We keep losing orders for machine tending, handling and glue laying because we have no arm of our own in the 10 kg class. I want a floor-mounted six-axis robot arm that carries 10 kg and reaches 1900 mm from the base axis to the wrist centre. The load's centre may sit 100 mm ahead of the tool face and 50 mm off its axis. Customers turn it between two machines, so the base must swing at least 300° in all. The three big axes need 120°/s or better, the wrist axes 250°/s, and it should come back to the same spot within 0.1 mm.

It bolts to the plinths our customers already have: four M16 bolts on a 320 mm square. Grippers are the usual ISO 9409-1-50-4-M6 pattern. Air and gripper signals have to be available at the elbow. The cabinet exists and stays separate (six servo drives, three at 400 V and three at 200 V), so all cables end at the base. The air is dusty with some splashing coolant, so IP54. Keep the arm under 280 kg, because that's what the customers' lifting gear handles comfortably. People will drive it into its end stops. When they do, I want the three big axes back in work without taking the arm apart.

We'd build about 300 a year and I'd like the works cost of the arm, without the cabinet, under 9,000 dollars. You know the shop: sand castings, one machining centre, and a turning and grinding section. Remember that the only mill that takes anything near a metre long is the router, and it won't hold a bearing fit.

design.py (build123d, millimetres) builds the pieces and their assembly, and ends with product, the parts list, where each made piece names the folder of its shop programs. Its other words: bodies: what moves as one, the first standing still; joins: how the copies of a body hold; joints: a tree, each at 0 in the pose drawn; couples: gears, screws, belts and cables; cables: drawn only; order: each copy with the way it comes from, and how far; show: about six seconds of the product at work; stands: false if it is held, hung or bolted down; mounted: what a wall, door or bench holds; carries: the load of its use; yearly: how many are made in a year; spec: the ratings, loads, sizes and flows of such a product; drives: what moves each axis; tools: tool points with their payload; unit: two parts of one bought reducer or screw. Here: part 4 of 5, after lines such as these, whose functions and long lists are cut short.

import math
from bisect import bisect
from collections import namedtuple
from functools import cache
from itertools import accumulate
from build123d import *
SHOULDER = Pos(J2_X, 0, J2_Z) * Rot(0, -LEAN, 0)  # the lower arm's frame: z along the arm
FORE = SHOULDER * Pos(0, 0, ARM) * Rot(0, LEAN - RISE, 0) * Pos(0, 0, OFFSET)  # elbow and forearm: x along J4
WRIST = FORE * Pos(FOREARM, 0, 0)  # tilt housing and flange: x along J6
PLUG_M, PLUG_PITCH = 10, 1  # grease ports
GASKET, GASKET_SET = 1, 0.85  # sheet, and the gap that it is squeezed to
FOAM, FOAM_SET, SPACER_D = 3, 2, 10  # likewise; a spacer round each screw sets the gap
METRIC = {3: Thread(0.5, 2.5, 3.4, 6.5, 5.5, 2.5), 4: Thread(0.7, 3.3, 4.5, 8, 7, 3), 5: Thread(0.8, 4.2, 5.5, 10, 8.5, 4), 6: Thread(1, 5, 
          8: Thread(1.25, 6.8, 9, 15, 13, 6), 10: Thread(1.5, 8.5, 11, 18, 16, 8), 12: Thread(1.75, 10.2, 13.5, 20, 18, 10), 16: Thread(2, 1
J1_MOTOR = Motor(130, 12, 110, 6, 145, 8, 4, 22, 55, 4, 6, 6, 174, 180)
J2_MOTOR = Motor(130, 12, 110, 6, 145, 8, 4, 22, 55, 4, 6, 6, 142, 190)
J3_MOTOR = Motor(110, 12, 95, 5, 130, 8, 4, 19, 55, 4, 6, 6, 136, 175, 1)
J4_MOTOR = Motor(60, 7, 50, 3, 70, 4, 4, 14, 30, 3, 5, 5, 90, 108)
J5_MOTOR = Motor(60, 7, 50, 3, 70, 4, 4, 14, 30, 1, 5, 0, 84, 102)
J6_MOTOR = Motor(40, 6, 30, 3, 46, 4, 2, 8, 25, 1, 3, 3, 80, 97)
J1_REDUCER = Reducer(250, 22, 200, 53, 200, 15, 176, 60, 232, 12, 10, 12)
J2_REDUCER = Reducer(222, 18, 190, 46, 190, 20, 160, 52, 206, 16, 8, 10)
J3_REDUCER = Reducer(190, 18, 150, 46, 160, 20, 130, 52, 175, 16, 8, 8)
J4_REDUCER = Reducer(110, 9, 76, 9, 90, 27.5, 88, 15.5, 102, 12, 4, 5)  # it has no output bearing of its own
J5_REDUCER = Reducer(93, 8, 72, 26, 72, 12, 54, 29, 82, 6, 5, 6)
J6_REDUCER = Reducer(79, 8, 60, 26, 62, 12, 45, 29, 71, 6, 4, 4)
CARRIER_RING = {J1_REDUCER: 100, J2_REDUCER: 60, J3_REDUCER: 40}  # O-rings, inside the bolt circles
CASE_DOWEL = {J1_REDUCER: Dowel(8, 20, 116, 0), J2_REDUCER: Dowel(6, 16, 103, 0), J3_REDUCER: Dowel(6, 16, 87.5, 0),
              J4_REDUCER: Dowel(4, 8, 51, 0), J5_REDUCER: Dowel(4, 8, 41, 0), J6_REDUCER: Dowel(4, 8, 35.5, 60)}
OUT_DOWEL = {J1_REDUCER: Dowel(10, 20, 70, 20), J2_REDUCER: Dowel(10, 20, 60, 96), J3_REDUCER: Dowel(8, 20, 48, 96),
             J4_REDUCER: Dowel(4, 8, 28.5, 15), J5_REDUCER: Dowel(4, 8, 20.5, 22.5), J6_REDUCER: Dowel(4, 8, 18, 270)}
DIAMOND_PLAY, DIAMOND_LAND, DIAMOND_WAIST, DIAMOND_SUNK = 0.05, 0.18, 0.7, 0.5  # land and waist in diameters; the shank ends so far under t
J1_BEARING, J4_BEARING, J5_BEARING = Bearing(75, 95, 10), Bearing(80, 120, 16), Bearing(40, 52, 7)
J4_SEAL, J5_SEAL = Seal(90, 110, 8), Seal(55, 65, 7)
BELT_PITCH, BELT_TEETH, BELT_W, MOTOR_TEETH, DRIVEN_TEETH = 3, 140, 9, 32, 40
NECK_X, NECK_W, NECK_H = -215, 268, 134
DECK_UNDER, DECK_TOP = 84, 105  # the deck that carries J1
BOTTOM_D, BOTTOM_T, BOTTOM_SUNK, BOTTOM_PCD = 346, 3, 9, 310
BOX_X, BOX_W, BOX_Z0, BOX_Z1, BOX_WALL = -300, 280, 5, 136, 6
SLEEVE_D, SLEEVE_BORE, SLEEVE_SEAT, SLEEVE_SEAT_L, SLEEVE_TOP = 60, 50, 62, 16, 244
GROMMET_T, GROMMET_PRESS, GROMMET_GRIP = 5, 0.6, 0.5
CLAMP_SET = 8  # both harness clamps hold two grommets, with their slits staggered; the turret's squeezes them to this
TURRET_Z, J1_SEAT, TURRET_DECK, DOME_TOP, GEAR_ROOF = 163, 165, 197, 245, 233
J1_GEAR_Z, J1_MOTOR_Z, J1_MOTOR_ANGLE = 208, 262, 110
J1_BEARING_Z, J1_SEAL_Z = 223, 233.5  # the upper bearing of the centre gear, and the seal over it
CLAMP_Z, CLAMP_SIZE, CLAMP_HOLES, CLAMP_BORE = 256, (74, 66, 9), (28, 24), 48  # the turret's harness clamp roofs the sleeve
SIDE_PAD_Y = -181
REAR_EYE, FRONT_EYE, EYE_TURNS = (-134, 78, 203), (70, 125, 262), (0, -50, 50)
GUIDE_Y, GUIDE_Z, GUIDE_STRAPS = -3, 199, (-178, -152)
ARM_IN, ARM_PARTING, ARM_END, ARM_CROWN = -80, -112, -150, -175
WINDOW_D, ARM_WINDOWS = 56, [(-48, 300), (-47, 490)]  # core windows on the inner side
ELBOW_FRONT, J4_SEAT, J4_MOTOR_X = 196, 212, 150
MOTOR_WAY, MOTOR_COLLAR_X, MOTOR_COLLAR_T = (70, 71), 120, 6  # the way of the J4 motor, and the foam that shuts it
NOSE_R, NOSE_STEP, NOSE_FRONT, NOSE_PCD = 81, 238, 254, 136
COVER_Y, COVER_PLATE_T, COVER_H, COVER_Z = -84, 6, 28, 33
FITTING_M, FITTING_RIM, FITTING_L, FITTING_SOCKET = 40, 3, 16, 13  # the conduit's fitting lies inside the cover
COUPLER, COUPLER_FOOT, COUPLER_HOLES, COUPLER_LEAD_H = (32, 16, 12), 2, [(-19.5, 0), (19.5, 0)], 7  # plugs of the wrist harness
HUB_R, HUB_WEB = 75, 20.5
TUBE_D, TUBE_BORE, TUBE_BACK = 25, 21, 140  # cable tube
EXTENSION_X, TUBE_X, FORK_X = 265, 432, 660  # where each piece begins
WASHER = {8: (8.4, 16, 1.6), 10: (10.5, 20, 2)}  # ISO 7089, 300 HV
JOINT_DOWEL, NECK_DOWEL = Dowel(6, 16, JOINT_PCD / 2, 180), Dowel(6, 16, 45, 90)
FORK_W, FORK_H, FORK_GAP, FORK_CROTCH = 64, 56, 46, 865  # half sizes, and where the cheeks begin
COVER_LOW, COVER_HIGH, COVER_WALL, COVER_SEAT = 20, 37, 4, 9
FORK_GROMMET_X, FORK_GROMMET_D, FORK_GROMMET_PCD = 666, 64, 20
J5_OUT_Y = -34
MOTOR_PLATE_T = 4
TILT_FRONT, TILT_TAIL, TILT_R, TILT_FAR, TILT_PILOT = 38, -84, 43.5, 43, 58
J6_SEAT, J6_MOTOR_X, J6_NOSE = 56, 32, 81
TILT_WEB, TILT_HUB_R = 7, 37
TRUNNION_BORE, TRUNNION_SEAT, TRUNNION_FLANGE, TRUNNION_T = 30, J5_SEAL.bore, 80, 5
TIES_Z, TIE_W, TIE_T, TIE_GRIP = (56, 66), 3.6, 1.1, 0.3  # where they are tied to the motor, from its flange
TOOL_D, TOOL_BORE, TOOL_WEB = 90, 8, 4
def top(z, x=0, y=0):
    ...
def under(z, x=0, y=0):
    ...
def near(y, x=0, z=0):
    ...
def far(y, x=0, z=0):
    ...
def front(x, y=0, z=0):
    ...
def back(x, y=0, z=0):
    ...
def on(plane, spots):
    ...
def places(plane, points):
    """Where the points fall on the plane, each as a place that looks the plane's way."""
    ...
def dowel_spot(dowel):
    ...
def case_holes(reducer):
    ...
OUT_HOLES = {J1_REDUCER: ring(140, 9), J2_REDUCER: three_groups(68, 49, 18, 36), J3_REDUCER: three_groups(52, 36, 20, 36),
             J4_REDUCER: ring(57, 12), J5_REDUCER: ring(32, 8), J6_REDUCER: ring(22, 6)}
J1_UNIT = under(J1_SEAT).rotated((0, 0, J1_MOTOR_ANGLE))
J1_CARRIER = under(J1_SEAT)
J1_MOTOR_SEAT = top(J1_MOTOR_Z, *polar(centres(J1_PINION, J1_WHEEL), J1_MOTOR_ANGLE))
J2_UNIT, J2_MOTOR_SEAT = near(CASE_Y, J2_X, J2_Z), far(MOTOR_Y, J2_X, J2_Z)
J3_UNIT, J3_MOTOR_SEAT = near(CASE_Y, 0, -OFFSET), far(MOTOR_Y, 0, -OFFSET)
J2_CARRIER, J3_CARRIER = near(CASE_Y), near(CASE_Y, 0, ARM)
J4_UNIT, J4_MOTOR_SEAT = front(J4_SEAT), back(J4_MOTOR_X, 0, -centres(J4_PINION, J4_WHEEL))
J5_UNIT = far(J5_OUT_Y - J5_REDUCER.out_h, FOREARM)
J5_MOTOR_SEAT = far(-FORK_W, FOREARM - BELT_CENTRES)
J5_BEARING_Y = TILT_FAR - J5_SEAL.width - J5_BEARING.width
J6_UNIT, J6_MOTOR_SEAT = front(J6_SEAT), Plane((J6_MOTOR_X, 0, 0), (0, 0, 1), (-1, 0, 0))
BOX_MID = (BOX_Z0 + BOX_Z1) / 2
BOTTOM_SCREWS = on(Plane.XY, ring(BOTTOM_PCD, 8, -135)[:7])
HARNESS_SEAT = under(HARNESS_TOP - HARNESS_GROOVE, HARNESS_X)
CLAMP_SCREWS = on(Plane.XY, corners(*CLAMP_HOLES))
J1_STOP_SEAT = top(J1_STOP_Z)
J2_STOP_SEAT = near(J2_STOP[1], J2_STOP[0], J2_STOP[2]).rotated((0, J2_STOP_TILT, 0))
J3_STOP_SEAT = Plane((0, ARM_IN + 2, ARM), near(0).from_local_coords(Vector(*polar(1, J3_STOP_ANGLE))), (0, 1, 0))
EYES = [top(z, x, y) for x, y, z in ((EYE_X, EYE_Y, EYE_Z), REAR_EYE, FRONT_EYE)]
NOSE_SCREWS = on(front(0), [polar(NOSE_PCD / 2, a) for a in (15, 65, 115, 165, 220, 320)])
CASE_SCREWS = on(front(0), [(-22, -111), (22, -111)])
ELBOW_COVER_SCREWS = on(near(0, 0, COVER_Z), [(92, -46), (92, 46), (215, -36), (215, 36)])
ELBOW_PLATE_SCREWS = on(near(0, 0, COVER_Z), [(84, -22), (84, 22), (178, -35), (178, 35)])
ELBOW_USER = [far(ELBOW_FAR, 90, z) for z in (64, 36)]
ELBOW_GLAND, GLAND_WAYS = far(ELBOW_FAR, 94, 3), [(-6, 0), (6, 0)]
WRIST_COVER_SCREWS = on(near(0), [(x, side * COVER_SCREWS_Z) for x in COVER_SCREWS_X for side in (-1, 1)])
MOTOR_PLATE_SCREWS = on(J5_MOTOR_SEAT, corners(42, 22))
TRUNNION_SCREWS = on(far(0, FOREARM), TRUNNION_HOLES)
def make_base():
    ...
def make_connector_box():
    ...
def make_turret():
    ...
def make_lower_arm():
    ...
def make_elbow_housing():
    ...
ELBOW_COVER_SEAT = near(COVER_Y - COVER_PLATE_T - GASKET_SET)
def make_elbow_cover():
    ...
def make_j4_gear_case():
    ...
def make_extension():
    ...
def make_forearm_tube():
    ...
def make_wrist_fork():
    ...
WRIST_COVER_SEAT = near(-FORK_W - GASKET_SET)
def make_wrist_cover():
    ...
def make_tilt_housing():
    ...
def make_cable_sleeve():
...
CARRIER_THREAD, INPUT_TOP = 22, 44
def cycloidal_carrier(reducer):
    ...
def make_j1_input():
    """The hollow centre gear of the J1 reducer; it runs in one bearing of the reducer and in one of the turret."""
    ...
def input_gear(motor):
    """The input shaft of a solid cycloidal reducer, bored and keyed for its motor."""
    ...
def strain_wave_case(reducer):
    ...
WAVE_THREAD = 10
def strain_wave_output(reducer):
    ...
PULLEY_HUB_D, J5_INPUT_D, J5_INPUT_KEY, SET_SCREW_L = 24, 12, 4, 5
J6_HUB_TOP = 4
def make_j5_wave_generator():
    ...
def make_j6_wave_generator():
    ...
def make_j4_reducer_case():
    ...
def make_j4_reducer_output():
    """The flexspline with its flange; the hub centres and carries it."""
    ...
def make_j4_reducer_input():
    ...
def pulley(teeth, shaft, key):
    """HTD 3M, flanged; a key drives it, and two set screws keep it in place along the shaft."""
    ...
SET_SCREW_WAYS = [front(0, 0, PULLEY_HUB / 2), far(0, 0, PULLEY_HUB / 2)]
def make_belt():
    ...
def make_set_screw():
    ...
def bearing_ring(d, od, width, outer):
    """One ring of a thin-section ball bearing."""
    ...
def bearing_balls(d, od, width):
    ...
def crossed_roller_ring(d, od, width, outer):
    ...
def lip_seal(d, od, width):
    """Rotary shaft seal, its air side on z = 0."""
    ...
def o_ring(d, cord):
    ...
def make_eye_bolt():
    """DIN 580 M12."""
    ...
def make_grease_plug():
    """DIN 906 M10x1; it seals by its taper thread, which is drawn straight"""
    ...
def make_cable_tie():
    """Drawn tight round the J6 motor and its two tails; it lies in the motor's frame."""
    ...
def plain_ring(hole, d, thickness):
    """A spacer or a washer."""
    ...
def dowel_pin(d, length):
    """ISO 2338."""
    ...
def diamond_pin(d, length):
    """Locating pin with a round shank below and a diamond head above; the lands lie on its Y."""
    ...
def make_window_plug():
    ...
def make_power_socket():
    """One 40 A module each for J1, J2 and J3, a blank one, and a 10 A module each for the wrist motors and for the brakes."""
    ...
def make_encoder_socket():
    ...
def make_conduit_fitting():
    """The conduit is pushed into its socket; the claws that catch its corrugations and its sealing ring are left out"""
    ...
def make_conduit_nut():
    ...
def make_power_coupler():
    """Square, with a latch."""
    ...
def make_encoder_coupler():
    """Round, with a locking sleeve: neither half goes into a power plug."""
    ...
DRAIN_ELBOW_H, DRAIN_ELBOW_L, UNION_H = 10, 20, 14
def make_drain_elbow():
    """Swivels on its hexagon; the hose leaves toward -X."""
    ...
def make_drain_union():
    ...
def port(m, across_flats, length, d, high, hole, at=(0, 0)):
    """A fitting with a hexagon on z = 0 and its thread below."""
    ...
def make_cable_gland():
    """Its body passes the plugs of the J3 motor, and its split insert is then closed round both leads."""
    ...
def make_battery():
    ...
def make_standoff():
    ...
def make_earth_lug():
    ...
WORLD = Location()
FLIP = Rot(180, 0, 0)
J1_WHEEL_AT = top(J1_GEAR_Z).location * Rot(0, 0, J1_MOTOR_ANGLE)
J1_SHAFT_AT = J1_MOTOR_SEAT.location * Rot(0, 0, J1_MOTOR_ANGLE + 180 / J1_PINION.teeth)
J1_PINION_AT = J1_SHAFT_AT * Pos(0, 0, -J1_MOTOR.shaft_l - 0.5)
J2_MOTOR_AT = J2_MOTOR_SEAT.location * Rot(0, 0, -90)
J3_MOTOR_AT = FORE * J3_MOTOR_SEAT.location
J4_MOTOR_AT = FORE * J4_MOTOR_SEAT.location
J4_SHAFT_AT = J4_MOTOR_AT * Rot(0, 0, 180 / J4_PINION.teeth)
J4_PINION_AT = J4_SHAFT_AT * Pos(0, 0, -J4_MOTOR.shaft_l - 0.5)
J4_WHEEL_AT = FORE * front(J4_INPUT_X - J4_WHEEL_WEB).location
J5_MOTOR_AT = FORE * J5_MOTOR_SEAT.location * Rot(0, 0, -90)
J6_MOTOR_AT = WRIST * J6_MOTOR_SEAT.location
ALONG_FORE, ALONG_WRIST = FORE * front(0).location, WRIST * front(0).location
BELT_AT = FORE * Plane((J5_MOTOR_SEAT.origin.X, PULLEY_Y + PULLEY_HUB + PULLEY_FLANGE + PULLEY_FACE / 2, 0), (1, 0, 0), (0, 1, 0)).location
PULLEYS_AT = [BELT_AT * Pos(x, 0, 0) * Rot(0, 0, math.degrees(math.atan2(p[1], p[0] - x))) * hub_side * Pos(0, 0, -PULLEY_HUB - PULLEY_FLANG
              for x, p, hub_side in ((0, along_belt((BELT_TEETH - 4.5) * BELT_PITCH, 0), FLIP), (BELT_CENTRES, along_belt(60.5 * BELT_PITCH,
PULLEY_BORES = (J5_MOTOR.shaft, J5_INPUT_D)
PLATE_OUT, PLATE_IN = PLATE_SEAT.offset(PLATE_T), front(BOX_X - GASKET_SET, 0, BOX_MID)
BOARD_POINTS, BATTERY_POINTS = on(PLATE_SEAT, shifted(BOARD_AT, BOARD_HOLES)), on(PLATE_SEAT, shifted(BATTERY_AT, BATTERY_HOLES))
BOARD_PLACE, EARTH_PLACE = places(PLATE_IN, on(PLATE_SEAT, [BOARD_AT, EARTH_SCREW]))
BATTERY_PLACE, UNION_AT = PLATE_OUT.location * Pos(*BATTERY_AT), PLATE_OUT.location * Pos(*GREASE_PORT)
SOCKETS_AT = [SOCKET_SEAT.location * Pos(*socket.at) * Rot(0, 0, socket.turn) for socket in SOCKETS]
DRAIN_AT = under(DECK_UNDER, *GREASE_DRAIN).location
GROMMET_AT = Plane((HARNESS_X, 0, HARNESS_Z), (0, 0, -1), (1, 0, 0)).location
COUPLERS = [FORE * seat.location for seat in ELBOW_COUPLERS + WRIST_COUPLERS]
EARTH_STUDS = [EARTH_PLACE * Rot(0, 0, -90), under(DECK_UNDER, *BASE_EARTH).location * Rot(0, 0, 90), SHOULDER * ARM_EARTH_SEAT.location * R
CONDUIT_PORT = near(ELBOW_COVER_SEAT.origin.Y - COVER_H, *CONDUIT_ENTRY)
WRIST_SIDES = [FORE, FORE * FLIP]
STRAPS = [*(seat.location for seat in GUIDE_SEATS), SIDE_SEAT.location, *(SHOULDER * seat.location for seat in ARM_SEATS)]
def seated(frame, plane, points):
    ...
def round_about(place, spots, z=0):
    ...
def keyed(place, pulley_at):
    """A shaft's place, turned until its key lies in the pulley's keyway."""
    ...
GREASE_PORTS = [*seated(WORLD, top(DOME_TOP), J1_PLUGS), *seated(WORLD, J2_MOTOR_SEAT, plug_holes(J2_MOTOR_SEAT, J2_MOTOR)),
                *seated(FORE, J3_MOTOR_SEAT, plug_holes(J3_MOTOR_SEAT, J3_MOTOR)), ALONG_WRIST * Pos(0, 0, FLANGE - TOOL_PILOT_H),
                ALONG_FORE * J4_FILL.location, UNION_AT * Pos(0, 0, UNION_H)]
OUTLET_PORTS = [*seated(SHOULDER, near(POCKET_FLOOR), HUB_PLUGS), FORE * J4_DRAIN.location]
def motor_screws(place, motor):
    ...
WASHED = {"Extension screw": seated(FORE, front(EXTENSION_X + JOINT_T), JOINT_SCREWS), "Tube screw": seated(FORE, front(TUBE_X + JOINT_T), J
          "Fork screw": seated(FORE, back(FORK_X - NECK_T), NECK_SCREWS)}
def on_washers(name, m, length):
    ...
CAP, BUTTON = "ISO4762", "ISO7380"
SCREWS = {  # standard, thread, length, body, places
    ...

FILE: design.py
    "J4 pinion screw": (BUTTON, 5, 12, "J4 rotor", [J4_PINION_AT * FLIP * Pos(0, 0, 2)]),
    "J4 motor screw": (CAP, 4, 14, "elbow", motor_screws(J4_MOTOR_AT, J4_MOTOR)),
    "Gear case screw": (CAP, 6, 30, "elbow", seated(FORE, J4_UNIT, CASE_SCREWS)),
    "Nose screw": (CAP, 6, 55, "elbow", seated(FORE, front(NOSE_STEP), NOSE_SCREWS)),
    "Elbow plate screw": (BUTTON, 5, 16, "elbow", seated(FORE, near(COVER_Y - COVER_PLATE_T), ELBOW_PLATE_SCREWS)),
    "Elbow cover screw": (CAP, 5, 20, "elbow", seated(FORE, ELBOW_COVER_SEAT.offset(COVER_H / 2), ELBOW_COVER_SCREWS)),
    "Elbow coupler screw": (BUTTON, 3, 8, "elbow", [p for place in COUPLERS[:2] for p in round_about(place, COUPLER_HOLES, COUPLER_FOOT)]),
    "Hub screw": (CAP, 5, 30, "forearm", round_about(ALONG_FORE, OUT_HOLES[J4_REDUCER], J4_OUT_X + HUB_WEB)),
    **on_washers("Extension screw", 8, 25), **on_washers("Tube screw", 10, 35), **on_washers("Fork screw", 8, 35),
    "Wrist coupler screw": (BUTTON, 3, 8, "forearm", [p for place in COUPLERS[2:] for p in round_about(place, COUPLER_HOLES, COUPLER_FOOT)]),
    "J5 case screw": (CAP, 5, 16, "forearm", seated(FORE, near(J5_UNIT.origin.Y), on(J5_UNIT, case_holes(J5_REDUCER)))),
    "J5 motor screw": (CAP, 4, 12, "forearm", motor_screws(J5_MOTOR_AT, J5_MOTOR)),
    "Motor plate screw": (CAP, 4, 12, "forearm", seated(FORE, near(-FORK_W - MOTOR_PLATE_T), MOTOR_PLATE_SCREWS)),
    "Trunnion screw": (CAP, 4, 14, "forearm", seated(FORE, far(FORK_W + TRUNNION_T), TRUNNION_SCREWS)),
    "Wrist cover screw": (CAP, 4, 20, "forearm", [p for side in WRIST_SIDES for p in seated(side, WRIST_COVER_SEAT.offset(COVER_SEAT), WRIST_COVER_SCREWS)]),
    "J5 output screw": (CAP, 6, 16, "tilt housing", round_about(WRIST * far(J5_OUT_Y + TILT_WEB).location, OUT_HOLES[J5_REDUCER])),
    "J6 case screw": (CAP, 4, 50, "tilt housing", round_about(ALONG_WRIST, case_holes(J6_REDUCER), J6_CLAMP)),
    "J6 motor screw": (CAP, 4, 12, "tilt housing", motor_screws(J6_MOTOR_AT, J6_MOTOR)),
    "J6 input screw": (CAP, 3, 10, "J6 rotor", [ALONG_WRIST * Pos(0, 0, J6_SEAT + J6_HUB_TOP)]),
    "Flange screw": (CAP, 4, 12, "flange", round_about(ALONG_WRIST, OUT_HOLES[J6_REDUCER], J6_OUT_X + TOOL_WEB)),
}


def screws(name):
    standard, m, length, _, spots = SCREWS[name]
    return [place * screw(standard, m, length) for place in spots]


def washers(name):
    return [seat * plain_ring(*WASHER[SCREWS[name][1]]) for seat in WASHED[name]]


def dowelled(joint, dowel, carried_by, pressed_in, through=0):
    """A dowel that lies across the joint's plane; through: the thickness of a piece that it passes behind that plane."""
    return dowel.d, dowel.length + through, carried_by, pressed_in, joint * Pos(*dowel_spot(dowel)[0], -dowel.length / 2 - through)


def clocked(joint, dowel, carried_by, pressed_in, head=WORLD):
    """A diamond pin across the joint's plane, with its lands across the radius; head: FLIP if the shank lies above that plane."""
    return dowel.d, dowel.length, carried_by, pressed_in, joint * Rot(0, 0, dowel.angle) * Pos(dowel.r, 0) * head * Pos(0, 0, -dowel.length / 2)


def at_output(place, reducer):
    return place * Pos(0, 0, reducer.out_h), OUT_DOWEL[reducer]


DIAMOND_PINS = {  # diameter, length, body, the piece that it is pressed into, place
    "J1 case dowel": clocked(J1_UNIT.location, CASE_DOWEL[J1_REDUCER], "turret", "Turret"),
    "J1 output dowel": clocked(*at_output(J1_CARRIER.location, J1_REDUCER), "base", "Base", FLIP),
    "J2 case dowel": clocked(J2_UNIT.location, CASE_DOWEL[J2_REDUCER], "turret", "Turret"),
    "J2 output dowel": clocked(*at_output(SHOULDER * J2_CARRIER.location, J2_REDUCER), "lower arm", "J2 reducer carrier"),
    "J3 case dowel": clocked(FORE * J3_UNIT.location, CASE_DOWEL[J3_REDUCER], "elbow", "Elbow housing"),
    "J3 output dowel": clocked(*at_output(SHOULDER * J3_CARRIER.location, J3_REDUCER), "lower arm", "Lower arm", FLIP),
    "J4 case dowel": clocked(FORE * J4_UNIT.location, CASE_DOWEL[J4_REDUCER], "elbow", "J4 gear case"),
    "J4 output dowel": clocked(*at_output(FORE * J4_UNIT.location, J4_REDUCER), "forearm", "J4 hub", FLIP),
    "J5 case dowel": clocked(FORE * J5_UNIT.offset(J5_REDUCER.flange_t).location, CASE_DOWEL[J5_REDUCER], "forearm", "Wrist fork", FLIP),
}
DOWELS = DIAMOND_PINS | {
    "Extension dowel": dowelled(FORE * front(EXTENSION_X).location, JOINT_DOWEL, "forearm", "J4 hub"),
    "Tube dowel": dowelled(FORE * front(TUBE_X).location, JOINT_DOWEL, "forearm", "Extension"),
    "Fork dowel": dowelled(FORE * front(FORK_X).location, NECK_DOWEL, "forearm", "Forearm tube"),
    "J5 output dowel": dowelled(*at_output(FORE * J5_UNIT.location, J5_REDUCER), "tilt housing", "Tilt housing"),
    "J6 case dowel": dowelled(WRIST * J6_UNIT.location, CASE_DOWEL[J6_REDUCER], "tilt housing", "J6 motor plate", J6_SEAT - TILT_FRONT),
    "J6 output dowel": dowelled(*at_output(WRIST * J6_UNIT.location, J6_REDUCER), "flange", "J6 reducer output"),
}


def pinned(name):
    d, length, _, _, place = DOWELS[name]
    return place * (diamond_pin if name in DIAMOND_PINS else dowel_pin)(d, length)


O_RINGS = {}  # bore, cord, body, place
for joint, reducer, motor, unit, motor_at, case_body, carrier_body in (
        ("J1", J1_REDUCER, J1_MOTOR, J1_UNIT.location, J1_MOTOR_SEAT.location, "turret", "base"),
        ("J2", J2_REDUCER, J2_MOTOR, J2_UNIT.location, J2_MOTOR_AT, "turret", "lower arm"),
        ("J3", J3_REDUCER, J3_MOTOR, FORE * J3_UNIT.location, J3_MOTOR_AT, "elbow", "lower arm")):
    O_RINGS[f"{joint} case O-ring"] = (reducer.spigot - 5, 3, case_body, unit * Pos(0, 0, -reducer.spigot_h / 2))
    O_RINGS[f"{joint} carrier O-ring"] = (CARRIER_RING[reducer], 2, carrier_body, unit * Pos(0, 0, reducer.out_h - 0.6))
    O_RINGS[f"{joint} motor O-ring"] = (motor_ring(motor), 2, case_body, motor_at * Pos(0, 0, 0.6))


def sealing(name):
    d, cord, _, place = O_RINGS[name]
    return place * o_ring(d, cord)


if __name__ == "__main__":
    strap, cover, wrist_gasket, plug, standoff, set_screw = make_conduit_strap(), make_wrist_cover(), make_wrist_gasket(), make_grease_plug(), make_standoff(), make_set_screw()
    window_plug, lug, cable_grommet, turret_grommet = make_window_plug(), make_earth_lug(), make_cable_grommet(), make_turret_grommet()
    power_coupler, encoder_coupler, tie, eye_bolt = make_power_coupler(), make_encoder_coupler(), make_cable_tie(), make_eye_bolt()
    user_socket, air_fitting = port(16, 19, 9, 12, 17, (8, 8, 17)), port(12, 17, 8, 13, 20, (6, -8, 20))
    assembly = Compound(children=[
        make_base(),  # Base-1
        under(BOTTOM_SUNK).location * make_bottom_gasket(),  # Bottom gasket-1

        *[place * plain_ring(5.3, SPACER_D, FOAM_SET) for place in places(under(BOTTOM_SUNK), BOTTOM_SCREWS)],  # Spacer
        under(BOTTOM_SUNK - FOAM_SET).location * make_bottom_cover(),  # Bottom cover-1
        back(NECK_X).location * make_box_gasket(),  # Box gasket-1
        make_connector_box(),  # Connector box-1
        PLATE_SEAT.location * make_connector_plate(),  # Connector plate-1
        back(BOX_X, 0, BOX_MID).location * make_plate_gasket(),  # Plate gasket-1
        SOCKETS_AT[0] * Pos(0, 0, -GASKET_SET) * make_power_gasket(),  # Power gasket-1
        SOCKETS_AT[1] * Pos(0, 0, -GASKET_SET) * make_socket_gasket(),  # Socket gasket-1
        SOCKETS_AT[0] * make_power_socket(),  # Power socket-1
        SOCKETS_AT[1] * make_encoder_socket(),  # Encoder socket-1
        PLATE_OUT.location * Pos(*BATTERY_PORT) * port(12, 15, 8, 8, 13, (5, 6, 13)),  # Battery socket-1
        UNION_AT * make_drain_union(),  # Drain union-1
        DRAIN_AT * make_drain_elbow(),  # Drain elbow-1
        *[place * user_socket for place in (PLATE_OUT.location * Pos(*USER_PORT), FORE * ELBOW_USER[0].location)],  # User socket
        *[place * air_fitting for place in (PLATE_OUT.location * Pos(*AIR_PORT), FORE * ELBOW_USER[1].location)],  # Air fitting
        FORE * ELBOW_GLAND.location * make_cable_gland(),  # Cable gland-1
        *[place * power_coupler for place in COUPLERS[::2]],  # Power coupler
        *[place * encoder_coupler for place in COUPLERS[1::2]],  # Encoder coupler
        *[place * standoff for place in places(PLATE_IN, BOARD_POINTS)],  # Standoff
        BOARD_PLACE * Pos(0, 0, STANDOFF_H) * make_battery_board(),  # Battery board-1
        BATTERY_PLACE * make_battery(),  # Encoder battery-1
        *[stud * lug for stud in EARTH_STUDS],  # Earth lug
        J1_STOP_SEAT.location * make_j1_stop(),  # J1 stop-1
        J2_STOP_SEAT.location * make_j2_stop(),  # J2 stop-1
        SHOULDER * J3_STOP_SEAT.location * make_j3_stop(),  # J3 stop-1
        top(DECK_UNDER).location * make_cable_sleeve(),  # Cable sleeve-1
        top(DECK_UNDER).location * make_sleeve_bush(),  # Sleeve bush-1
        *[GROMMET_AT * Pos(0, 0, z) * cable_grommet for z in (-GROMMET_T, 0)],  # Cable grommet
        HARNESS_SEAT.location * make_harness_strap(),  # Harness strap-1
        *[top(CLAMP_Z + CLAMP_SET / 2 + z).location * turret_grommet for z in (-GROMMET_T, 0)],  # Turret grommet
        *[place * plain_ring(5.3, SPACER_D, CLAMP_SET) for place in places(top(CLAMP_Z), CLAMP_SCREWS)],  # Clamp spacer
        top(CLAMP_Z + CLAMP_SET).location * make_clamp_plate(),  # Clamp plate-1
        J1_CARRIER.location * cycloidal_carrier(J1_REDUCER),  # J1 reducer carrier-1
        J1_UNIT.location * cycloidal_case(J1_REDUCER),  # J1 reducer case-1
        J1_UNIT.location * make_j1_input(),  # J1 reducer input-1
        J1_WHEEL_AT * make_j1_wheel(),  # J1 wheel-1
        make_turret(),  # Turret-1
        top(J1_BEARING_Z).location * bearing_ring(*J1_BEARING, True),  # J1 bearing outer ring-1
        top(J1_BEARING_Z).location * bearing_balls(*J1_BEARING),  # J1 bearing balls-1
        top(J1_BEARING_Z).location * bearing_ring(*J1_BEARING, False),  # J1 bearing inner ring-1
        under(J1_SEAL_Z + 8).location * lip_seal(SLEEVE_D, 80, 8),  # J1 seal-1
        J1_MOTOR_SEAT.location * motor_case(J1_MOTOR),  # J1 motor-1
        J1_SHAFT_AT * motor_shaft(J1_MOTOR),  # J1 motor shaft-1
        J1_PINION_AT * make_j1_pinion(),  # J1 pinion-1
        J1_PINION_AT * FLIP * make_j1_end_washer(),  # J1 end washer-1
        *[seat.location * Rot(0, 0, turn) * eye_bolt for seat, turn in zip(EYES, EYE_TURNS)],  # Eye bolt
        *[place * plug for place in GREASE_PORTS],  # Grease plug
        *[place * plug for place in OUTLET_PORTS],  # Outlet plug
        top(GUIDE_Z).location * make_rear_bracket(),  # Rear bracket-1
        near(SIDE_PAD_Y).location * make_side_bracket(),  # Side bracket-1
        *[place * strap for place in STRAPS],  # Conduit strap
        J2_UNIT.location * cycloidal_case(J2_REDUCER),  # J2 reducer case-1
        SHOULDER * J2_CARRIER.location * cycloidal_carrier(J2_REDUCER),  # J2 reducer carrier-1
        J2_UNIT.location * input_gear(J2_MOTOR),  # J2 reducer input-1
        J2_MOTOR_AT * motor_case(J2_MOTOR),  # J2 motor-1
        J2_MOTOR_SEAT.location * Rot(0, 0, 180) * motor_shaft(J2_MOTOR),  # J2 motor shaft-1
        SHOULDER * make_lower_arm(),  # Lower arm-1
        *[SHOULDER * far(ARM_IN, *at).location * window_plug for at in ARM_WINDOWS],  # Window plug
        FORE * J3_UNIT.location * cycloidal_case(J3_REDUCER),  # J3 reducer case-1
        SHOULDER * J3_CARRIER.location * cycloidal_carrier(J3_REDUCER),  # J3 reducer carrier-1
        FORE * J3_UNIT.location * input_gear(J3_MOTOR),  # J3 reducer input-1
        J3_MOTOR_AT * motor_case(J3_MOTOR),  # J3 motor-1
        J3_MOTOR_AT * Rot(0, 0, 180) * motor_shaft(J3_MOTOR),  # J3 motor shaft-1
        FORE * make_elbow_housing(),  # Elbow housing-1
        FORE * near(COVER_Y).location * make_elbow_plate(),  # Elbow plate-1
        FORE * near(COVER_Y - COVER_PLATE_T).location * make_elbow_gasket(),  # Elbow gasket-1
        FORE * make_elbow_cover(),  # Elbow cover-1
        FORE * CONDUIT_PORT.location * make_conduit_fitting(),  # Conduit fitting-1
        FORE * CONDUIT_PORT.offset(-10).location * make_conduit_nut(),  # Conduit nut-1
        FORE * make_j4_gear_case(),  # J4 gear case-1
        FORE * J4_UNIT.location * make_j4_reducer_case(),  # J4 reducer case-1
        FORE * J4_UNIT.location * make_j4_reducer_output(),  # J4 reducer output-1
        FORE * J4_UNIT.location * make_j4_reducer_input(),  # J4 reducer input-1
        J4_WHEEL_AT * make_j4_wheel(),  # J4 wheel-1
        J4_MOTOR_AT * motor_case(J4_MOTOR),  # J4 motor-1
        FORE * front(MOTOR_COLLAR_X).location * make_motor_collar(),  # Motor collar-1
        J4_SHAFT_AT * motor_shaft(J4_MOTOR),  # J4 motor shaft-1
        J4_PINION_AT * make_j4_pinion(),  # J4 pinion-1
        J4_PINION_AT * FLIP * make_j4_end_washer(),  # J4 end washer-1
        FORE * front(J4_MOTOR_X + 0.5).location * lip_seal(TUBE_D, 40, 7),  # Cable tube seal-1
        ALONG_FORE * make_j4_nose(),  # J4 nose-1
        ALONG_FORE * make_j4_spacer(),  # J4 spacer-1
        FORE * front(J4_OUT_X).location * crossed_roller_ring(*J4_BEARING, True),  # J4 bearing outer ring-1
        FORE * front(J4_OUT_X).location * crossed_roller_ring(*J4_BEARING, False),  # J4 bearing inner ring-1
        FORE * back(NOSE_FRONT).location * lip_seal(*J4_SEAL),  # J4 seal-1
        FORE * front(J4_SHOULDER_X).location * make_j4_shim(),  # J4 shim-1
        ALONG_FORE * make_j4_hub(),  # J4 hub-1
        ALONG_FORE * make_cable_tube(),  # Cable tube-1
        FORE * make_extension(),  # Extension-1
        FORE * make_forearm_tube(),  # Forearm tube-1
        FORE * make_wrist_fork(),  # Wrist fork-1
        FORE * front(FORK_GROMMET_X).location * make_wrist_grommet(),  # Wrist grommet-1
        *[side * near(-FORK_W).location * wrist_gasket for side in WRIST_SIDES],  # Wrist gasket
        *[side * cover for side in WRIST_SIDES],  # Wrist cover
        FORE * J5_UNIT.location * strain_wave_case(J5_REDUCER),  # J5 reducer case-1
        FORE * J5_UNIT.location * strain_wave_output(J5_REDUCER),  # J5 reducer output-1
        keyed(FORE * J5_UNIT.location, PULLEYS_AT[1]) * make_j5_wave_generator(),  # J5 reducer input-1
        FORE * J5_MOTOR_SEAT.offset(-MOTOR_PLATE_T).location * make_j5_motor_plate(),  # J5 motor plate-1
        J5_MOTOR_AT * motor_case(J5_MOTOR),  # J5 motor-1
        keyed(J5_MOTOR_AT, PULLEYS_AT[0]) * motor_shaft(J5_MOTOR),  # J5 motor shaft-1
        PULLEYS_AT[0] * pulley(MOTOR_TEETH, J5_MOTOR.shaft, J5_MOTOR.key),  # Motor pulley-1
        PULLEYS_AT[1] * pulley(DRIVEN_TEETH, J5_INPUT_D, J5_INPUT_KEY),  # Reducer pulley-1
        *[place * way.offset(d / 2 + SET_SCREW_L).location * set_screw for place, d in zip(PULLEYS_AT, PULLEY_BORES) for way in SET_SCREW_WAYS],  # Set screw
        BELT_AT * make_belt(),  # Belt-1
        WRIST * far(0).location * make_trunnion(),  # Trunnion-1
        WRIST * far(0).location * make_trunnion_liner(),  # Trunnion liner-1
        WRIST * far(J5_BEARING_Y).location * bearing_ring(*J5_BEARING, True),  # J5 bearing outer ring-1
        WRIST * far(J5_BEARING_Y).location * bearing_balls(*J5_BEARING),  # J5 bearing balls-1
        WRIST * far(J5_BEARING_Y).location * bearing_ring(*J5_BEARING, False),  # J5 bearing inner ring-1
        WRIST * near(TILT_FAR).location * lip_seal(*J5_SEAL),  # J5 seal-1
        WRIST * make_tilt_housing(),  # Tilt housing-1
        ALONG_WRIST * make_j6_motor_plate(),  # J6 motor plate-1
        J6_MOTOR_AT * motor_case(J6_MOTOR),  # J6 motor-1
        *[J6_MOTOR_AT * Pos(0, 0, z) * tie for z in TIES_Z],  # Cable tie
        J6_MOTOR_AT * Rot(0, 0, 90) * motor_shaft(J6_MOTOR),  # J6 motor shaft-1
        WRIST * J6_UNIT.location * strain_wave_case(J6_REDUCER),  # J6 reducer case-1
        WRIST * J6_UNIT.location * strain_wave_output(J6_REDUCER),  # J6 reducer output-1
        WRIST * J6_UNIT.location * make_j6_wave_generator(),  # J6 reducer input-1
        ALONG_WRIST * make_j6_nose(),  # J6 nose-1
        ALONG_WRIST * make_tool_flange(),  # Tool flange-1
        sealing("J1 case O-ring"),  # J1 case O-ring-1
        sealing("J1 carrier O-ring"),  # J1 carrier O-ring-1
        sealing("J1 motor O-ring"),  # J1 motor O-ring-1
        sealing("J2 case O-ring"),  # J2 case O-ring-1
        sealing("J2 carrier O-ring"),  # J2 carrier O-ring-1
        sealing("J2 motor O-ring"),  # J2 motor O-ring-1
        sealing("J3 case O-ring"),  # J3 case O-ring-1
        sealing("J3 carrier O-ring"),  # J3 carrier O-ring-1
        sealing("J3 motor O-ring"),  # J3 motor O-ring-1
        pinned("J1 case dowel"),  # J1 case dowel-1
        pinned("J1 output dowel"),  # J1 output dowel-1
        pinned("J2 case dowel"),  # J2 case dowel-1
        pinned("J2 output dowel"),  # J2 output dowel-1
        pinned("J3 case dowel"),  # J3 case dowel-1
        pinned("J3 output dowel"),  # J3 output dowel-1
        pinned("J4 case dowel"),  # J4 case dowel-1
        pinned("J4 output dowel"),  # J4 output dowel-1
        pinned("Extension dowel"),  # Extension dowel-1
        pinned("Tube dowel"),  # Tube dowel-1
        pinned("Fork dowel"),  # Fork dowel-1
        pinned("J5 case dowel"),  # J5 case dowel-1
        pinned("J5 output dowel"),  # J5 output dowel-1
        pinned("J6 case dowel"),  # J6 case dowel-1
        pinned("J6 output dowel"),  # J6 output dowel-1
        *washers("Extension screw"),  # Extension washer
        *washers("Tube screw"),  # Tube washer
        *washers("Fork screw"),  # Fork washer
        *screws("Bottom cover screw"),  # Bottom cover screw
        *screws("Box screw"),  # Box screw
        *screws("Connector plate screw"),  # Connector plate screw
        *screws("Socket screw"),  # Socket screw
        *screws("Board screw"),  # Board screw
        *screws("Battery screw"),  # Battery screw
        *screws("Earth screw"),  # Earth screw
        *screws("Harness strap screw"),  # Harness strap screw
        *screws("J1 finger screw"),  # J1 finger screw
        *screws("J1 carrier screw"),  # J1 carrier screw
        *screws("J1 case screw"),  # J1 case screw
        *screws("J1 stop screw"),  # J1 stop screw
        *screws("Clamp screw"),  # Clamp screw
        *screws("J1 wheel screw"),  # J1 wheel screw
        *screws("J1 pinion screw"),  # J1 pinion screw
        *screws("J1 motor screw"),  # J1 motor screw
        *screws("J2 case screw"),  # J2 case screw
        *screws("J2 motor screw"),  # J2 motor screw
        *screws("J2 input screw"),  # J2 input screw
        *screws("Side bracket screw"),  # Side bracket screw
        *screws("Rear strap screw"),  # Rear strap screw
        *screws("Side strap screw"),  # Side strap screw
        *screws("J2 carrier screw"),  # J2 carrier screw
        *screws("J3 carrier screw"),  # J3 carrier screw
        *screws("J3 finger screw"),  # J3 finger screw
        *screws("Arm earth screw"),  # Arm earth screw
        *screws("Arm strap screw"),  # Arm strap screw
        *screws("J3 case screw"),  # J3 case screw
        *screws("J3 motor screw"),  # J3 motor screw
        *screws("J3 input screw"),  # J3 input screw
        *screws("J4 case screw"),  # J4 case screw
        *screws("J4 wheel screw"),  # J4 wheel screw
        *screws("J4 pinion screw"),  # J4 pinion screw
        *screws("J4 motor screw"),  # J4 motor screw
        *screws("Gear case screw"),  # Gear case screw
        *screws("Nose screw"),  # Nose screw
        *screws("Elbow plate screw"),  # Elbow plate screw
        *screws("Elbow cover screw"),  # Elbow cover screw
        *screws("Elbow coupler screw"),  # Elbow coupler screw
        *screws("Hub screw"),  # Hub screw
        *screws("Extension screw"),  # Extension screw
        *screws("Tube screw"),  # Tube screw
        *screws("Fork screw"),  # Fork screw
        *screws("Wrist coupler screw"),  # Wrist coupler screw
        *screws("J5 case screw"),  # J5 case screw
        *screws("J5 motor screw"),  # J5 motor screw
        *screws("Motor plate screw"),  # Motor plate screw
        *screws("Trunnion screw"),  # Trunnion screw
        *screws("Wrist cover screw"),  # Wrist cover screw
        *screws("J5 output screw"),  # J5 output screw
        *screws("J6 case screw"),  # J6 case screw
        *screws("J6 motor screw"),  # J6 motor screw
        *screws("J6 input screw"),  # J6 input screw
        *screws("Flange screw"),  # Flange screw
    ])


# ================================================================ the product
def xyz(v):
    return [round(c, 3) for c in Vector(v)]


def spot(frame, *p):
    return xyz((frame * Pos(*p)).position)


def heading(frame, *d):
    return [round(c, 6) for c in ((frame * Pos(*d)).position - frame.position).normalized()]


def made(name, material, finish):
    return {name: {"folder": name.lower().replace(" ", "_"), "material": material, "finish": finish}}


def threads(m, spots, z0, z1, male=False, pitch=None):
    return [{"male": male, "d": m, "pitch": pitch or METRIC[m].pitch, "from": [round(x, 3), round(y, 3), z0], "to": [round(x, 3), round(y, 3), z1]} for x, y in spots]


def bought(name, material, finish, grams, *tapped_holes):
    return {"bought": name, "material": material, "finish": finish, "grams": grams, **({"threads": [t for group in tapped_holes for t in group]} if tapped_holes else {})}


def servo(joint, motor, name, case_grams, shaft_grams):
    end = [threads(motor.end_screw, [(0, 0)], -motor.shaft_l, 2.7 * motor.end_screw - motor.shaft_l)] if motor.end_screw else []
    name = f"AC servo motor {name}, flange {motor.side}, with 24 V brake and absolute encoder"
    return {f"{joint} motor": bought(name, "aluminium", "black paint", case_grams), f"{joint} motor shaft": bought(name, "alloy steel", "bright steel", shaft_grams, *end)}


def gearbox(joint, reducer, name, output, finish, grams, depth, *input_threads):
    return {f"{joint} reducer case": bought(name, "alloy steel", finish, grams[0]),
            f"{joint} reducer {output}": bought(name, "alloy steel", "bright steel", grams[1], threads(reducer.out_screw, OUT_HOLES[reducer], reducer.out_h, reducer.out_h - depth)),
            f"{joint} reducer input": bought(name, "alloy steel", "bright steel", grams[2], *input_threads)}


def bearing(joint, name, grams):
    return {f"{joint} bearing {part}": bought(name, "bearing steel", "ground steel", g) for part, g in zip(("outer ring", "inner ring", "balls"), grams)}


def locating_pin(d, length):
    grams = round(diamond_pin(d, length).volume * STEEL_DENSITY, 1)
    return bought(f"diamond locating pin {d} x {length}, hardened steel, shank {d} p6, head {d - DIAMOND_PLAY:g}", "hardened steel", "ground steel", grams)


STEEL_DENSITY = 0.00785  # g/mm3
ORANGE, IRON, ALLOY, BAR = "#f4571c paint", "ductile iron", "aluminium A356", "aluminium 6061-T6"
GEAR_STEEL, STOP_STEEL = "case-hardening steel 16MnCr5", "structural steel S355"
PULLEY_THREADS = [[{"male": False, "d": 4, "pitch": 0.7, "from": xyz(way.offset(d / 2).origin), "to": xyz(way.offset(PULLEY_HUB_D / 2).origin)} for way in SET_SCREW_WAYS] for d in PULLEY_BORES]
PAINTED_OVER = [f"{name} screw" for name in ("J1 finger", "J2 carrier", "J3 case", "J3 carrier", "J3 finger", "Side bracket", "Rear strap", "Side strap", "Arm strap",
                                             "Gear case", "Nose", "Extension", "Tube", "Fork")]
PIECES = {}
for names, material, finish in (
        (("Base", "Turret", "Lower arm"), IRON, ORANGE),
        (("Connector box", "Elbow housing", "Elbow cover", "J4 gear case", "Extension", "Forearm tube", "Wrist fork", "Wrist cover", "Tilt housing"), ALLOY, ORANGE),
        (("J4 nose", "J6 motor plate", "J6 nose"), BAR, ORANGE),
        (("J1 wheel", "J1 pinion", "J4 wheel", "J4 pinion"), GEAR_STEEL, "ground steel"),
        (("Cable sleeve", "Cable tube", "Trunnion", "J4 spacer"), "steel C45", "bright steel"),
        (("J2 stop",), STOP_STEEL, ORANGE),
        (("Sleeve bush",), "acetal (POM)", "white plastic"),
        (("J4 hub",), "steel C45", ORANGE),
        (("Tool flange",), "steel C45", "blackened steel"),
        (("Bottom cover", "Side bracket", "Rear bracket", "Conduit strap", "Clamp plate"), "steel DC01", ORANGE),
        (("J5 motor plate", "J1 end washer", "J4 end washer", "Harness strap"), "steel DC01", "zinc steel"),
        (("Connector plate", "Elbow plate"), "aluminium 5052-H32", ORANGE),
        (("Plate gasket", "Power gasket", "Socket gasket", "Box gasket", "Elbow gasket", "Wrist gasket", "Cable grommet", "Turret grommet", "Wrist grommet"), "rubber NBR", "black rubber"),
        (("Bottom gasket", "Motor collar"), "foam", "black rubber"),
        (("Battery board",), "FR4", "green"),
        (("J1 stop", "J3 stop"), STOP_STEEL, ORANGE),
        (("J4 shim",), "steel C45", "ground steel"),
        (("Trunnion liner",), "acetal (POM)", "white plastic")):
    for name in names:
        PIECES |= made(name, material, finish)
PIECES |= {
    **servo("J1", J1_MOTOR, "2 kW 400 V, 3000 rpm, 4500 at most, 7 N m, 5.5 A", 7300, 2200), **servo("J2", J2_MOTOR, "3 kW 400 V, 3000 rpm, 4500 at most, 9.5 N m, 8 A", 8500, 2500),
    **servo("J3", J3_MOTOR, "1.5 kW 400 V, 3000 rpm, 4500 at most, 4.8 N m, 4 A", 5200, 1500), **servo("J4", J4_MOTOR, "400 W 200 V, 3000 rpm, 6000 at most, 1.27 N m, 2.6 A", 1200, 350),
    **servo("J5", J5_MOTOR, "200 W 200 V, 3000 rpm, 6000 at most, 0.64 N m, 1.5 A", 950, 250), **servo("J6", J6_MOTOR, "100 W 200 V, 3000 rpm, 6000 at most, 0.32 N m, 1.1 A", 520, 130),
    **gearbox("J1", J1_REDUCER, "cycloidal reducer, hollow, size 100C, 36.75 to 1, 980 N m", "carrier", "grey steel", (7500, 10500, 1500), CARRIER_THREAD,
              threads(6, J1_WHEEL_HOLES, J1_SEAT - J1_GEAR_Z, J1_SEAT - J1_GEAR_Z + 12)),
    **gearbox("J2", J2_REDUCER, "cycloidal reducer, size 125N, 145.6 to 1, 1225 N m", "carrier", ORANGE, (5200, 8400, 260), CARRIER_THREAD),
    **gearbox("J3", J3_REDUCER, "cycloidal reducer, size 40E, 121 to 1, 412 N m", "carrier", ORANGE, (3500, 5500, 290), CARRIER_THREAD),
    **gearbox("J4", J4_REDUCER, "strain wave reducer, hollow gear set 25 without output bearing, 50 to 1, 39 N m, bore 29", "output", "grey steel", (1300, 420, 200), WAVE_THREAD + 1,
              threads(3, J4_WHEEL_HOLES, J4_INPUT_X - J4_SEAT, J4_INPUT_X - J4_SEAT + 4.5)),
    **gearbox("J5", J5_REDUCER, "strain wave reducer, sealed unit 20 with keyed input shaft, 80 to 1, 34 N m", "output", "grey steel", (650, 260, 120), WAVE_THREAD),
    **gearbox("J6", J6_REDUCER, "strain wave reducer, unit 17, 50 to 1, 16 N m", "output", "grey steel", (430, 180, 70), WAVE_THREAD),
    **bearing("J1", "thin section bearing 75 x 95 x 10, radial, 12.5 kN", (66, 58, 19)), **bearing("J4", "crossed roller bearing 80 x 120 x 16, split outer ring, 42.1 kN", (402.4, 297.6)),
    **bearing("J5", "thin section bearing 40 x 52 x 7, radial, sealed, 3.4 kN", (15, 13, 4)),
    "J1 seal": bought("rotary shaft seal 60 x 80 x 8, type A, nbr", "rubber", "black rubber", 39),
    "J4 seal": bought("rotary shaft seal 90 x 110 x 8, type A, nbr", "rubber", "black rubber", 55),
    "J5 seal": bought("rotary shaft seal 55 x 65 x 7, type A, nbr", "rubber", "black rubber", 14),
    "Cable tube seal": bought("rotary shaft seal 25 x 40 x 7, type A, nbr", "rubber", "black rubber", 11),
    "Motor pulley": bought("timing pulley HTD 3M, 32 teeth, 9 mm belt, bore 14 with keyway", "aluminium 6061", "aluminium", 25, PULLEY_THREADS[0]),
    "Reducer pulley": bought("timing pulley HTD 3M, 40 teeth, 9 mm belt, bore 12 with keyway", "aluminium 6061", "aluminium", 42, PULLEY_THREADS[1]),
    "Belt": bought("timing belt round-tooth 3 mm, 9 wide, endless, 420 long, 140 teeth", "rubber", "black rubber", 8) | {"flexible": True},
    "Set screw": {"bought": "ISO4026 M4x5"},
    "Eye bolt": bought("eye bolt DIN580 M12, 340 kg, steel C15E, zinc-plated", "forged steel C15E", "zinc steel", 163, threads(12, [(0, 0)], -20.5, 0, True)),
    **{name: bought("taper screw plug DIN906 M10x1, steel, hexagon socket 5", "mild steel S235", finish, 3.9, threads(PLUG_M, [(0, 0)], 0, -8, True, PLUG_PITCH))
       for name, finish in (("Grease plug", "zinc steel"), ("Outlet plug", ORANGE))},
    "Drain elbow": bought("push-in swivel elbow M10x1 with its O-ring, for 8 mm tube", "brass", "nickel", 22, threads(PLUG_M, [(0, 0)], 0, -7, True, PLUG_PITCH)),
    "Drain union": bought("push-in bulkhead union M16x1.5 with its O-ring, 8 mm tube to M10x1", "brass", "nickel", 30, threads(16, [(0, 0)], 0, -9, True, 1.5), threads(PLUG_M, [(0, 0)], UNION_H, UNION_H - 10, False, PLUG_PITCH)),
    "Cable tie": bought("cable tie 3.6 x 200, heat-stabilised polyamide, 105 C", "PA6", "black plastic", 0.8) | {"flexible": True},
    "Spacer": bought("spacer ring 5.3 x 10 x 2, steel, zinc-plated", "mild steel S235", "zinc steel", 0.9),
    "Clamp spacer": bought("spacer ring 5.3 x 10 x 8, steel, zinc-plated", "mild steel S235", "zinc steel", 3.5),
    "Window plug": bought("blanking plug for a 56 mm hole, rubber", "rubber", "black rubber", 10),
    "Power socket": bought("rectangular socket size 24B, keyed, modular, with earth: 3 modules of 3 contacts 690 V 40 A, 2 modules of 12 contacts 250 V 10 A", "aluminium", "grey paint", 360),
    "Encoder socket": bought("rectangular socket size 10B, keyed, 42 contacts, 250 V 10 A, encoders", "aluminium", "grey paint", 180),

    "Battery socket": bought("panel socket M8, keyed, 3 pins, thread M12x1.5 with its O-ring, 30 V, 3 A", "brass", "nickel", 12, threads(12, [(0, 0)], 0, -8, True, 1.5)),
    "Power coupler": bought("rectangular in-line connector pair, keyed and latched, 12 poles, 250 V 10 A, with cord grips, on a screw-down foot", "PA6", "black plastic", 12),
    "Encoder coupler": bought("round in-line connector pair, keyed, push-pull, shielded, 14 poles, 30 V 1.5 A, with cord grips, on a screw-down foot", "PA6", "blue plastic", 10),
    "User socket": bought("panel socket M12, A-coded, 12 pins, thread M16x1.5 with its O-ring, 30 V, 1.5 A", "brass", "nickel", 20, threads(16, [(0, 0)], 0, -9, True, 1.5)),
    "Air fitting": bought("push-in fitting M12x1.5 with its O-ring, for 6 mm tube at both ends", "brass", "nickel", 22, threads(12, [(0, 0)], 0, -8, True, 1.5)),
    "Cable gland": bought("cable gland M32x1.5 with a split insert for two leads of 6 and 7 mm, IP65", "PA6", "black plastic", 32, threads(32, [(0, 0)], 0, -10, True, 1.5)),
    "Conduit fitting": bought("sunk conduit fitting NW29, M40x1.5, with locking claws and seal", "PA6", "black plastic", 12, threads(FITTING_M, [(0, 0)], 0, -FITTING_L, True, 1.5)),
    "Conduit nut": bought("lock nut M40x1.5 for cable fittings", "PA6", "black plastic", 4, threads(FITTING_M, [(0, 0)], 0, 5, False, 1.5)),
    "Encoder battery": bought("lithium battery pack 3.6 V 5.2 Ah, two ER14505 cells in a sealed plastic case, not rechargeable, with lead and M8 plug", "ABS", "black plastic", 55),
    "Standoff": bought("hexagon standoff M3x8, male and female", "brass", "brass", 2, threads(3, [(0, 0)], 0, -4, True), threads(3, [(0, 0)], STANDOFF_H, STANDOFF_H - 6)),
    "Earth lug": bought("ring terminal M5, 4 mm2", "copper", "tin", 2),
    **{name: locating_pin(d, length) if name in DIAMOND_PINS else {"bought": f"ISO2338 {d}x{length}"} for name, (d, length, *_) in DOWELS.items()},
    **{name.replace("screw", "washer"): {"bought": f"ISO7089 M{SCREWS[name][1]}", "finish": ORANGE} for name in WASHED},
    **{name: {"bought": f"ORING {d:g}x{cord}", "material": "rubber NBR", "finish": "black rubber"} for name, (d, cord, _, _) in O_RINGS.items()},
    **{name: {"bought": f"{standard} M{m}x{length}", "finish": ORANGE if name in PAINTED_OVER else "blackened steel"} for name, (standard, m, length, _, _) in SCREWS.items()},
}


def copies(*names):
    """Every copy of a screw; the one copy of anything else, or the copy that is named."""
    return [copy for name in names for copy in ([f"{name}-{k + 1}" for k in range(len(SCREWS[name][4]))] if name in SCREWS else [f"{name}-1" if name in PIECES else name])]


def numbered(name, count):
    return [f"{name}-{k + 1}" for k in range(count)]


BODIES = {  # a bearing's balls go with its inner ring
    "base": [],
    "turret": copies("Turret", "J1 reducer case", "J1 seal", "J1 motor", "J2 reducer case", "J2 motor", *numbered("Eye bolt", 3), "Rear bracket", "Side bracket", "J2 stop",
                     "J1 bearing outer ring", *numbered("Turret grommet", 2), "Clamp plate", *numbered("Clamp spacer", 4), *numbered("Conduit strap", 3), *numbered("Grease plug", 4)),
    "J1 input": copies("J1 reducer input", "J1 wheel", "J1 bearing inner ring", "J1 bearing balls"),
    "J1 rotor": copies("J1 motor shaft", "J1 pinion", "J1 end washer"),
    "J2 rotor": copies("J2 motor shaft", "J2 reducer input"),
    "lower arm": copies("Lower arm", "J2 reducer carrier", "J3 reducer carrier", "J3 stop", "Earth lug-3", "Conduit strap-4", "Conduit strap-5", *numbered("Window plug", 2), *numbered("Outlet plug", 2)),
    "J3 rotor": copies("J3 motor shaft", "J3 reducer input"),
    "elbow": copies("Elbow housing", "J3 reducer case", "J3 motor", "Grease plug-5", "Grease plug-6", "Elbow plate", "Elbow gasket", "Elbow cover", "Conduit fitting", "Conduit nut", "User socket-2", "Air fitting-2", "Cable gland",
                    "Power coupler-1", "Encoder coupler-1", "J4 gear case", "J4 reducer case", "J4 motor", "Motor collar", "Cable tube seal", "J4 nose", "J4 spacer", "J4 bearing outer ring", "J4 seal", "Grease plug-8", "Outlet plug-3"),
    "J4 input": copies("J4 reducer input", "J4 wheel"),
    "J4 rotor": copies("J4 motor shaft", "J4 pinion", "J4 end washer"),
    "forearm": copies("J4 hub", "J4 shim", "J4 reducer output", "J4 bearing inner ring", "Cable tube", "Extension", "Forearm tube", "Wrist fork", "Wrist grommet", "Wrist gasket-1", "Wrist gasket-2", "Wrist cover-1", "Wrist cover-2",
                      "J5 reducer case", "J5 motor plate", "J5 motor", "Belt", "Trunnion", "Trunnion liner", "J5 bearing inner ring", "J5 bearing balls", "Power coupler-2", "Encoder coupler-2",
                      *(copy for name, seats in WASHED.items() for copy in numbered(name.replace("screw", "washer"), len(seats)))),
    "J5 rotor": copies("J5 motor shaft", "Motor pulley", "Set screw-1", "Set screw-2"),
    "J5 input": copies("J5 reducer input", "Reducer pulley", "Set screw-3", "Set screw-4"),
    "tilt housing": copies("Tilt housing", "J5 reducer output", "J5 bearing outer ring", "J5 seal", "J6 motor plate", "J6 motor", *numbered("Cable tie", 2), "J6 reducer case", "J6 nose"),
    "J6 rotor": copies("J6 motor shaft", "J6 reducer input"),
    "flange": copies("Tool flange", "J6 reducer output", "Grease plug-7"),
}
for name, carried_by in [*((name, row[3]) for name, row in SCREWS.items()), *((name, row[2]) for name, row in (O_RINGS | DOWELS).items())]:
    BODIES[carried_by] += copies(name)

UP, DOWN, NEAR, FAR, AHEAD, BEHIND = [0, 0, 1], [0, 0, -1], [0, -1, 0], [0, 1, 0], [1, 0, 0], [-1, 0, 0]
OUTWARD, INWARD = heading(FORE, 1, 0, 0), heading(FORE, -1, 0, 0)


def hinge(name, carried_by, moves, at, axis, span=None):
    return {"name": name, "type": "hinge", "on": carried_by, "moves": moves, "at": xyz(at), "axis": axis, **({"range": span} if span else {})}


def put(way, travel, *names):
    return {"put": copies(*names), "from": way, "travel": travel}


def drive_in(name, first=0, last=None, deep=0):
    """Screws go in along their own axis."""
    _, m, length, _, spots = SCREWS[name]
    return {"put": copies(name)[first:last], "from": heading(spots[first], 0, 0, 1), "travel": length + 2 * m + deep}


def drive_in_from_side(name, sideways):
    """The forearm's screws come to their holes from the side, one by one, each with its washer."""
    _, _, length, _, spots = SCREWS[name]
    steps = []
    for copy, place in zip(copies(name), spots):
        way, out = Vector(heading(place, 0, 0, 1)), place.position - FORE.position
        steps += [group(f"{copy} with washer", [copy], put(heading(place, 0, 0, -1), length + 2, copy.replace("screw", "washer"))),
                  {"put": [f"@{copy} with washer"], "path": [xyz(way * (length + 10)), xyz((out - way * out.dot(way)).normalized() * sideways)]}]
    return steps


def group(name, first, *steps):
    return {"group": name, "steps": [{"put": copies(*first)}, *steps]}


def unit(joint, output):
    return [f"{joint} reducer case", f"{joint} reducer {output}", f"{joint} reducer input"]


def motor_unit(joint):
    return [f"{joint} motor", f"{joint} motor shaft"]


def rings(joint):
    return [name for name in PIECES if name.startswith(f"{joint} bearing")]


# O-rings that are "opened" are stretched over their spigots, and the "wound" belt is slipped over both pulleys before the motor is drawn back
# The J1 carrier round its bolts, and the flanges of the J4 case and motor, the elbow plate, the forearm and the wrist reducers get liquid gasket, which is not drawn
ORDER = [
    {"put": ["Base-1"]},
    put(UP, 30, "J1 stop"), drive_in("J1 finger screw"), put(UP, 70, "J1 output dowel"),
    group("J1 reducer", unit("J1", "carrier"), put(UP, 30, "J1 wheel"), drive_in("J1 wheel screw"), put(UP, 15, *rings("J1")), {"put": copies("J1 case O-ring"), "in_place": "opened"}, put(DOWN, 10, "J1 carrier O-ring")),
    group("turret", ["Turret"], put(DOWN, 100, "J1 seal"), put(DOWN, 20, "J1 case dowel"), put(DOWN, 100, "@J1 reducer"), drive_in("J1 case screw"), drive_in("J1 stop screw")),
    put(UP, 80, "@turret"), drive_in("J1 carrier screw"), put(DOWN, 270, "Cable sleeve"), put(DOWN, 110, "Sleeve bush", "Drain elbow"),
    put(DOWN, 100, "Earth lug-2"), drive_in("Earth screw", 1), put(DOWN, 80, "Cable grommet-1"), put(DOWN, 80, "Cable grommet-2"), put(DOWN, 80, "Harness strap"), drive_in("Harness strap screw", deep=60),
    put(UP, 20, "Grease plug-1", "Grease plug-2"), put(UP, 20, "Turret grommet-1"), put(UP, 20, "Turret grommet-2"), put(UP, 20, *numbered("Clamp spacer", 4)), put(UP, 20, "Clamp plate"), drive_in("Clamp screw"),
    group("J1 drive", motor_unit("J1"), put(DOWN, 60, "J1 pinion"), put(DOWN, 10, "J1 end washer"), drive_in("J1 pinion screw"), put(DOWN, 70, "J1 motor O-ring")),
    put(UP, 330, "@J1 drive"), drive_in("J1 motor screw"), put(UP, 30, *numbered("Eye bolt", 3)),
    group("J2 reducer", unit("J2", "carrier")[:2], {"put": copies("J2 case O-ring"), "in_place": "opened"}, put(NEAR, 10, "J2 carrier O-ring")),
    put(NEAR, 20, "J2 case dowel"), put(NEAR, 180, "@J2 reducer"), drive_in("J2 case screw"), put(FAR, 60, "Grease plug-3", "Grease plug-4"),
    group("J2 drive", motor_unit("J2"), put(NEAR, 60, "J2 motor O-ring"), put(NEAR, 60, "J2 reducer input"), drive_in("J2 input screw")),
    put(FAR, 250, "@J2 drive"), drive_in("J2 motor screw"),
    put(NEAR, 60, "J2 stop"),
    put(NEAR, 20, "J2 output dowel"), put(NEAR, 130, "Lower arm"), drive_in("J2 carrier screw"), put(NEAR, 40, *numbered("Outlet plug", 2)),
    put(FAR, 40, "J3 output dowel"), put(FAR, 30, "J3 stop"), drive_in("J3 finger screw"),
    put(FAR, 85, "Earth lug-3"), drive_in("Arm earth screw", deep=70), put(FAR, 15, "Window plug-1", "Window plug-2"),
    group("J3 reducer", unit("J3", "carrier")[:2], {"put": copies("J3 case O-ring"), "in_place": "opened"}, put(NEAR, 10, "J3 carrier O-ring")),
    group("J3 drive", motor_unit("J3"), put(NEAR, 60, "J3 motor O-ring"), put(NEAR, 60, "J3 reducer input"), drive_in("J3 input screw")),
    group("J4 reducer", unit("J4", "output"), put(INWARD, 20, "J4 wheel"), drive_in("J4 wheel screw")),
    group("J4 motor with pinion", motor_unit("J4"), put(OUTWARD, 35, "J4 pinion"), put(OUTWARD, 10, "J4 end washer"), drive_in("J4 pinion screw")),
    group("J4 drive", ["J4 gear case"], put(INWARD, 15, "Cable tube seal", "Power coupler-1", "Encoder coupler-1"), drive_in("Elbow coupler screw"),
          put(OUTWARD, 15, "J4 case dowel", "Outlet plug-3"), put(OUTWARD, 60, "@J4 reducer"), drive_in("J4 case screw")),
    group("J4 support", ["J4 nose"], put(INWARD, 40, *rings("J4")), put(INWARD, 20, "J4 spacer"), put(OUTWARD, 15, "J4 seal"), put(heading(GREASE_PORTS[7], 0, 0, 1), 15, "Grease plug-8")),
    group("hub", ["J4 hub"], put(OUTWARD, 135, "Cable tube"), put(INWARD, 15, "J4 output dowel"), put(OUTWARD, 20, "Extension dowel"), put(INWARD, 110, "J4 shim")),
    group("elbow", ["Elbow housing"], put(NEAR, 20, "J3 case dowel"), put(NEAR, 80, "@J3 reducer"), drive_in("J3 case screw"), put(FAR, 40, "Grease plug-5", "Grease plug-6", "User socket-2", "Air fitting-2", "Cable gland"),
          put(FAR, 170, "@J3 drive"), drive_in("J3 motor screw"),
          put(OUTWARD, 170, "@J4 drive"), drive_in("Gear case screw"),
          {"put": ["@J4 motor with pinion"], "path": [xyz((FORE * Pos(*move)).position - FORE.position) for move in ((-34, 0, 0), (0, 0, 2), (-60, 0, 0), (0, 0, 10), (-21, 0, 0), (-7, 0, 4), (0, 240, 0))]}, drive_in("J4 motor screw", deep=100),
          put(INWARD, 95, "Motor collar"),
          put(OUTWARD, 30, "@J4 support"), drive_in("Nose screw"),
          put(OUTWARD, 135, "@hub"), drive_in("Hub screw")),
    put(FAR, 80, "@elbow"), drive_in("J3 carrier screw"),
    put(OUTWARD, 15, "Extension"), *drive_in_from_side("Extension screw", 40), put(OUTWARD, 20, "Tube dowel"),
    put(OUTWARD, 15, "Forearm tube"), *drive_in_from_side("Tube screw", 40), put(OUTWARD, 20, "Fork dowel"),
    group("J5 drive", ["J5 motor plate"], put(FAR, 40, *motor_unit("J5")), drive_in("J5 motor screw"), put(NEAR, 25, "Motor pulley"),
          *[put(heading(PULLEYS_AT[0] * way.location, 0, 0, 1), 10, f"Set screw-{k + 1}") for k, way in enumerate(SET_SCREW_WAYS)]),
    group("J6 drive", ["J6 motor plate"], put(INWARD, 35, *motor_unit("J6")), drive_in("J6 motor screw"), {"put": numbered("Cable tie", 2), "in_place": "tied"},
          put(OUTWARD, 35, "J6 case dowel"), put(OUTWARD, 35, *unit("J6", "output")), drive_in("J6 input screw")),
    group("tilt housing", ["Tilt housing"], put(FAR, 12, "J5 seal"), put(NEAR, 15, "J5 output dowel")),
    group("trunnion", ["Trunnion"], put(NEAR, 12, *rings("J5"))),
    group("wrist", ["Wrist fork"], put(INWARD, 20, "Wrist grommet"), put(OUTWARD, 160, "@tilt housing"), put(NEAR, 20, "J5 case dowel"), put(NEAR, 45, *unit("J5", "output")), drive_in("J5 case screw"),
          drive_in("J5 output screw", deep=90), put(FAR, 45, "@trunnion"), drive_in("Trunnion screw"), put(FAR, 50, "Trunnion liner"), put(FAR, 15, "Power coupler-2", "Encoder coupler-2"), drive_in("Wrist coupler screw"),
          put(OUTWARD, 140, "@J6 drive"), put(OUTWARD, 35, "J6 nose"), drive_in("J6 case screw"), put(OUTWARD, 15, "J6 output dowel"), put(OUTWARD, 10, "Tool flange"), drive_in("Flange screw"), put(OUTWARD, 20, "Grease plug-7"),
          put(NEAR, 25, "Reducer pulley"), *[put(heading(PULLEYS_AT[1] * way.location, 0, 0, 1), 10, f"Set screw-{k + 3}") for k, way in enumerate(SET_SCREW_WAYS)],
          put(NEAR, 115, "@J5 drive"), {"put": ["Belt-1"], "in_place": "wound"}, drive_in("Motor plate screw")),
    put(OUTWARD, 15, "@wrist"), *drive_in_from_side("Fork screw", 50),
    put(UP, 20, "Rear bracket"), put(UP, 45, "Conduit strap-1", "Conduit strap-2"), drive_in("Rear strap screw"),
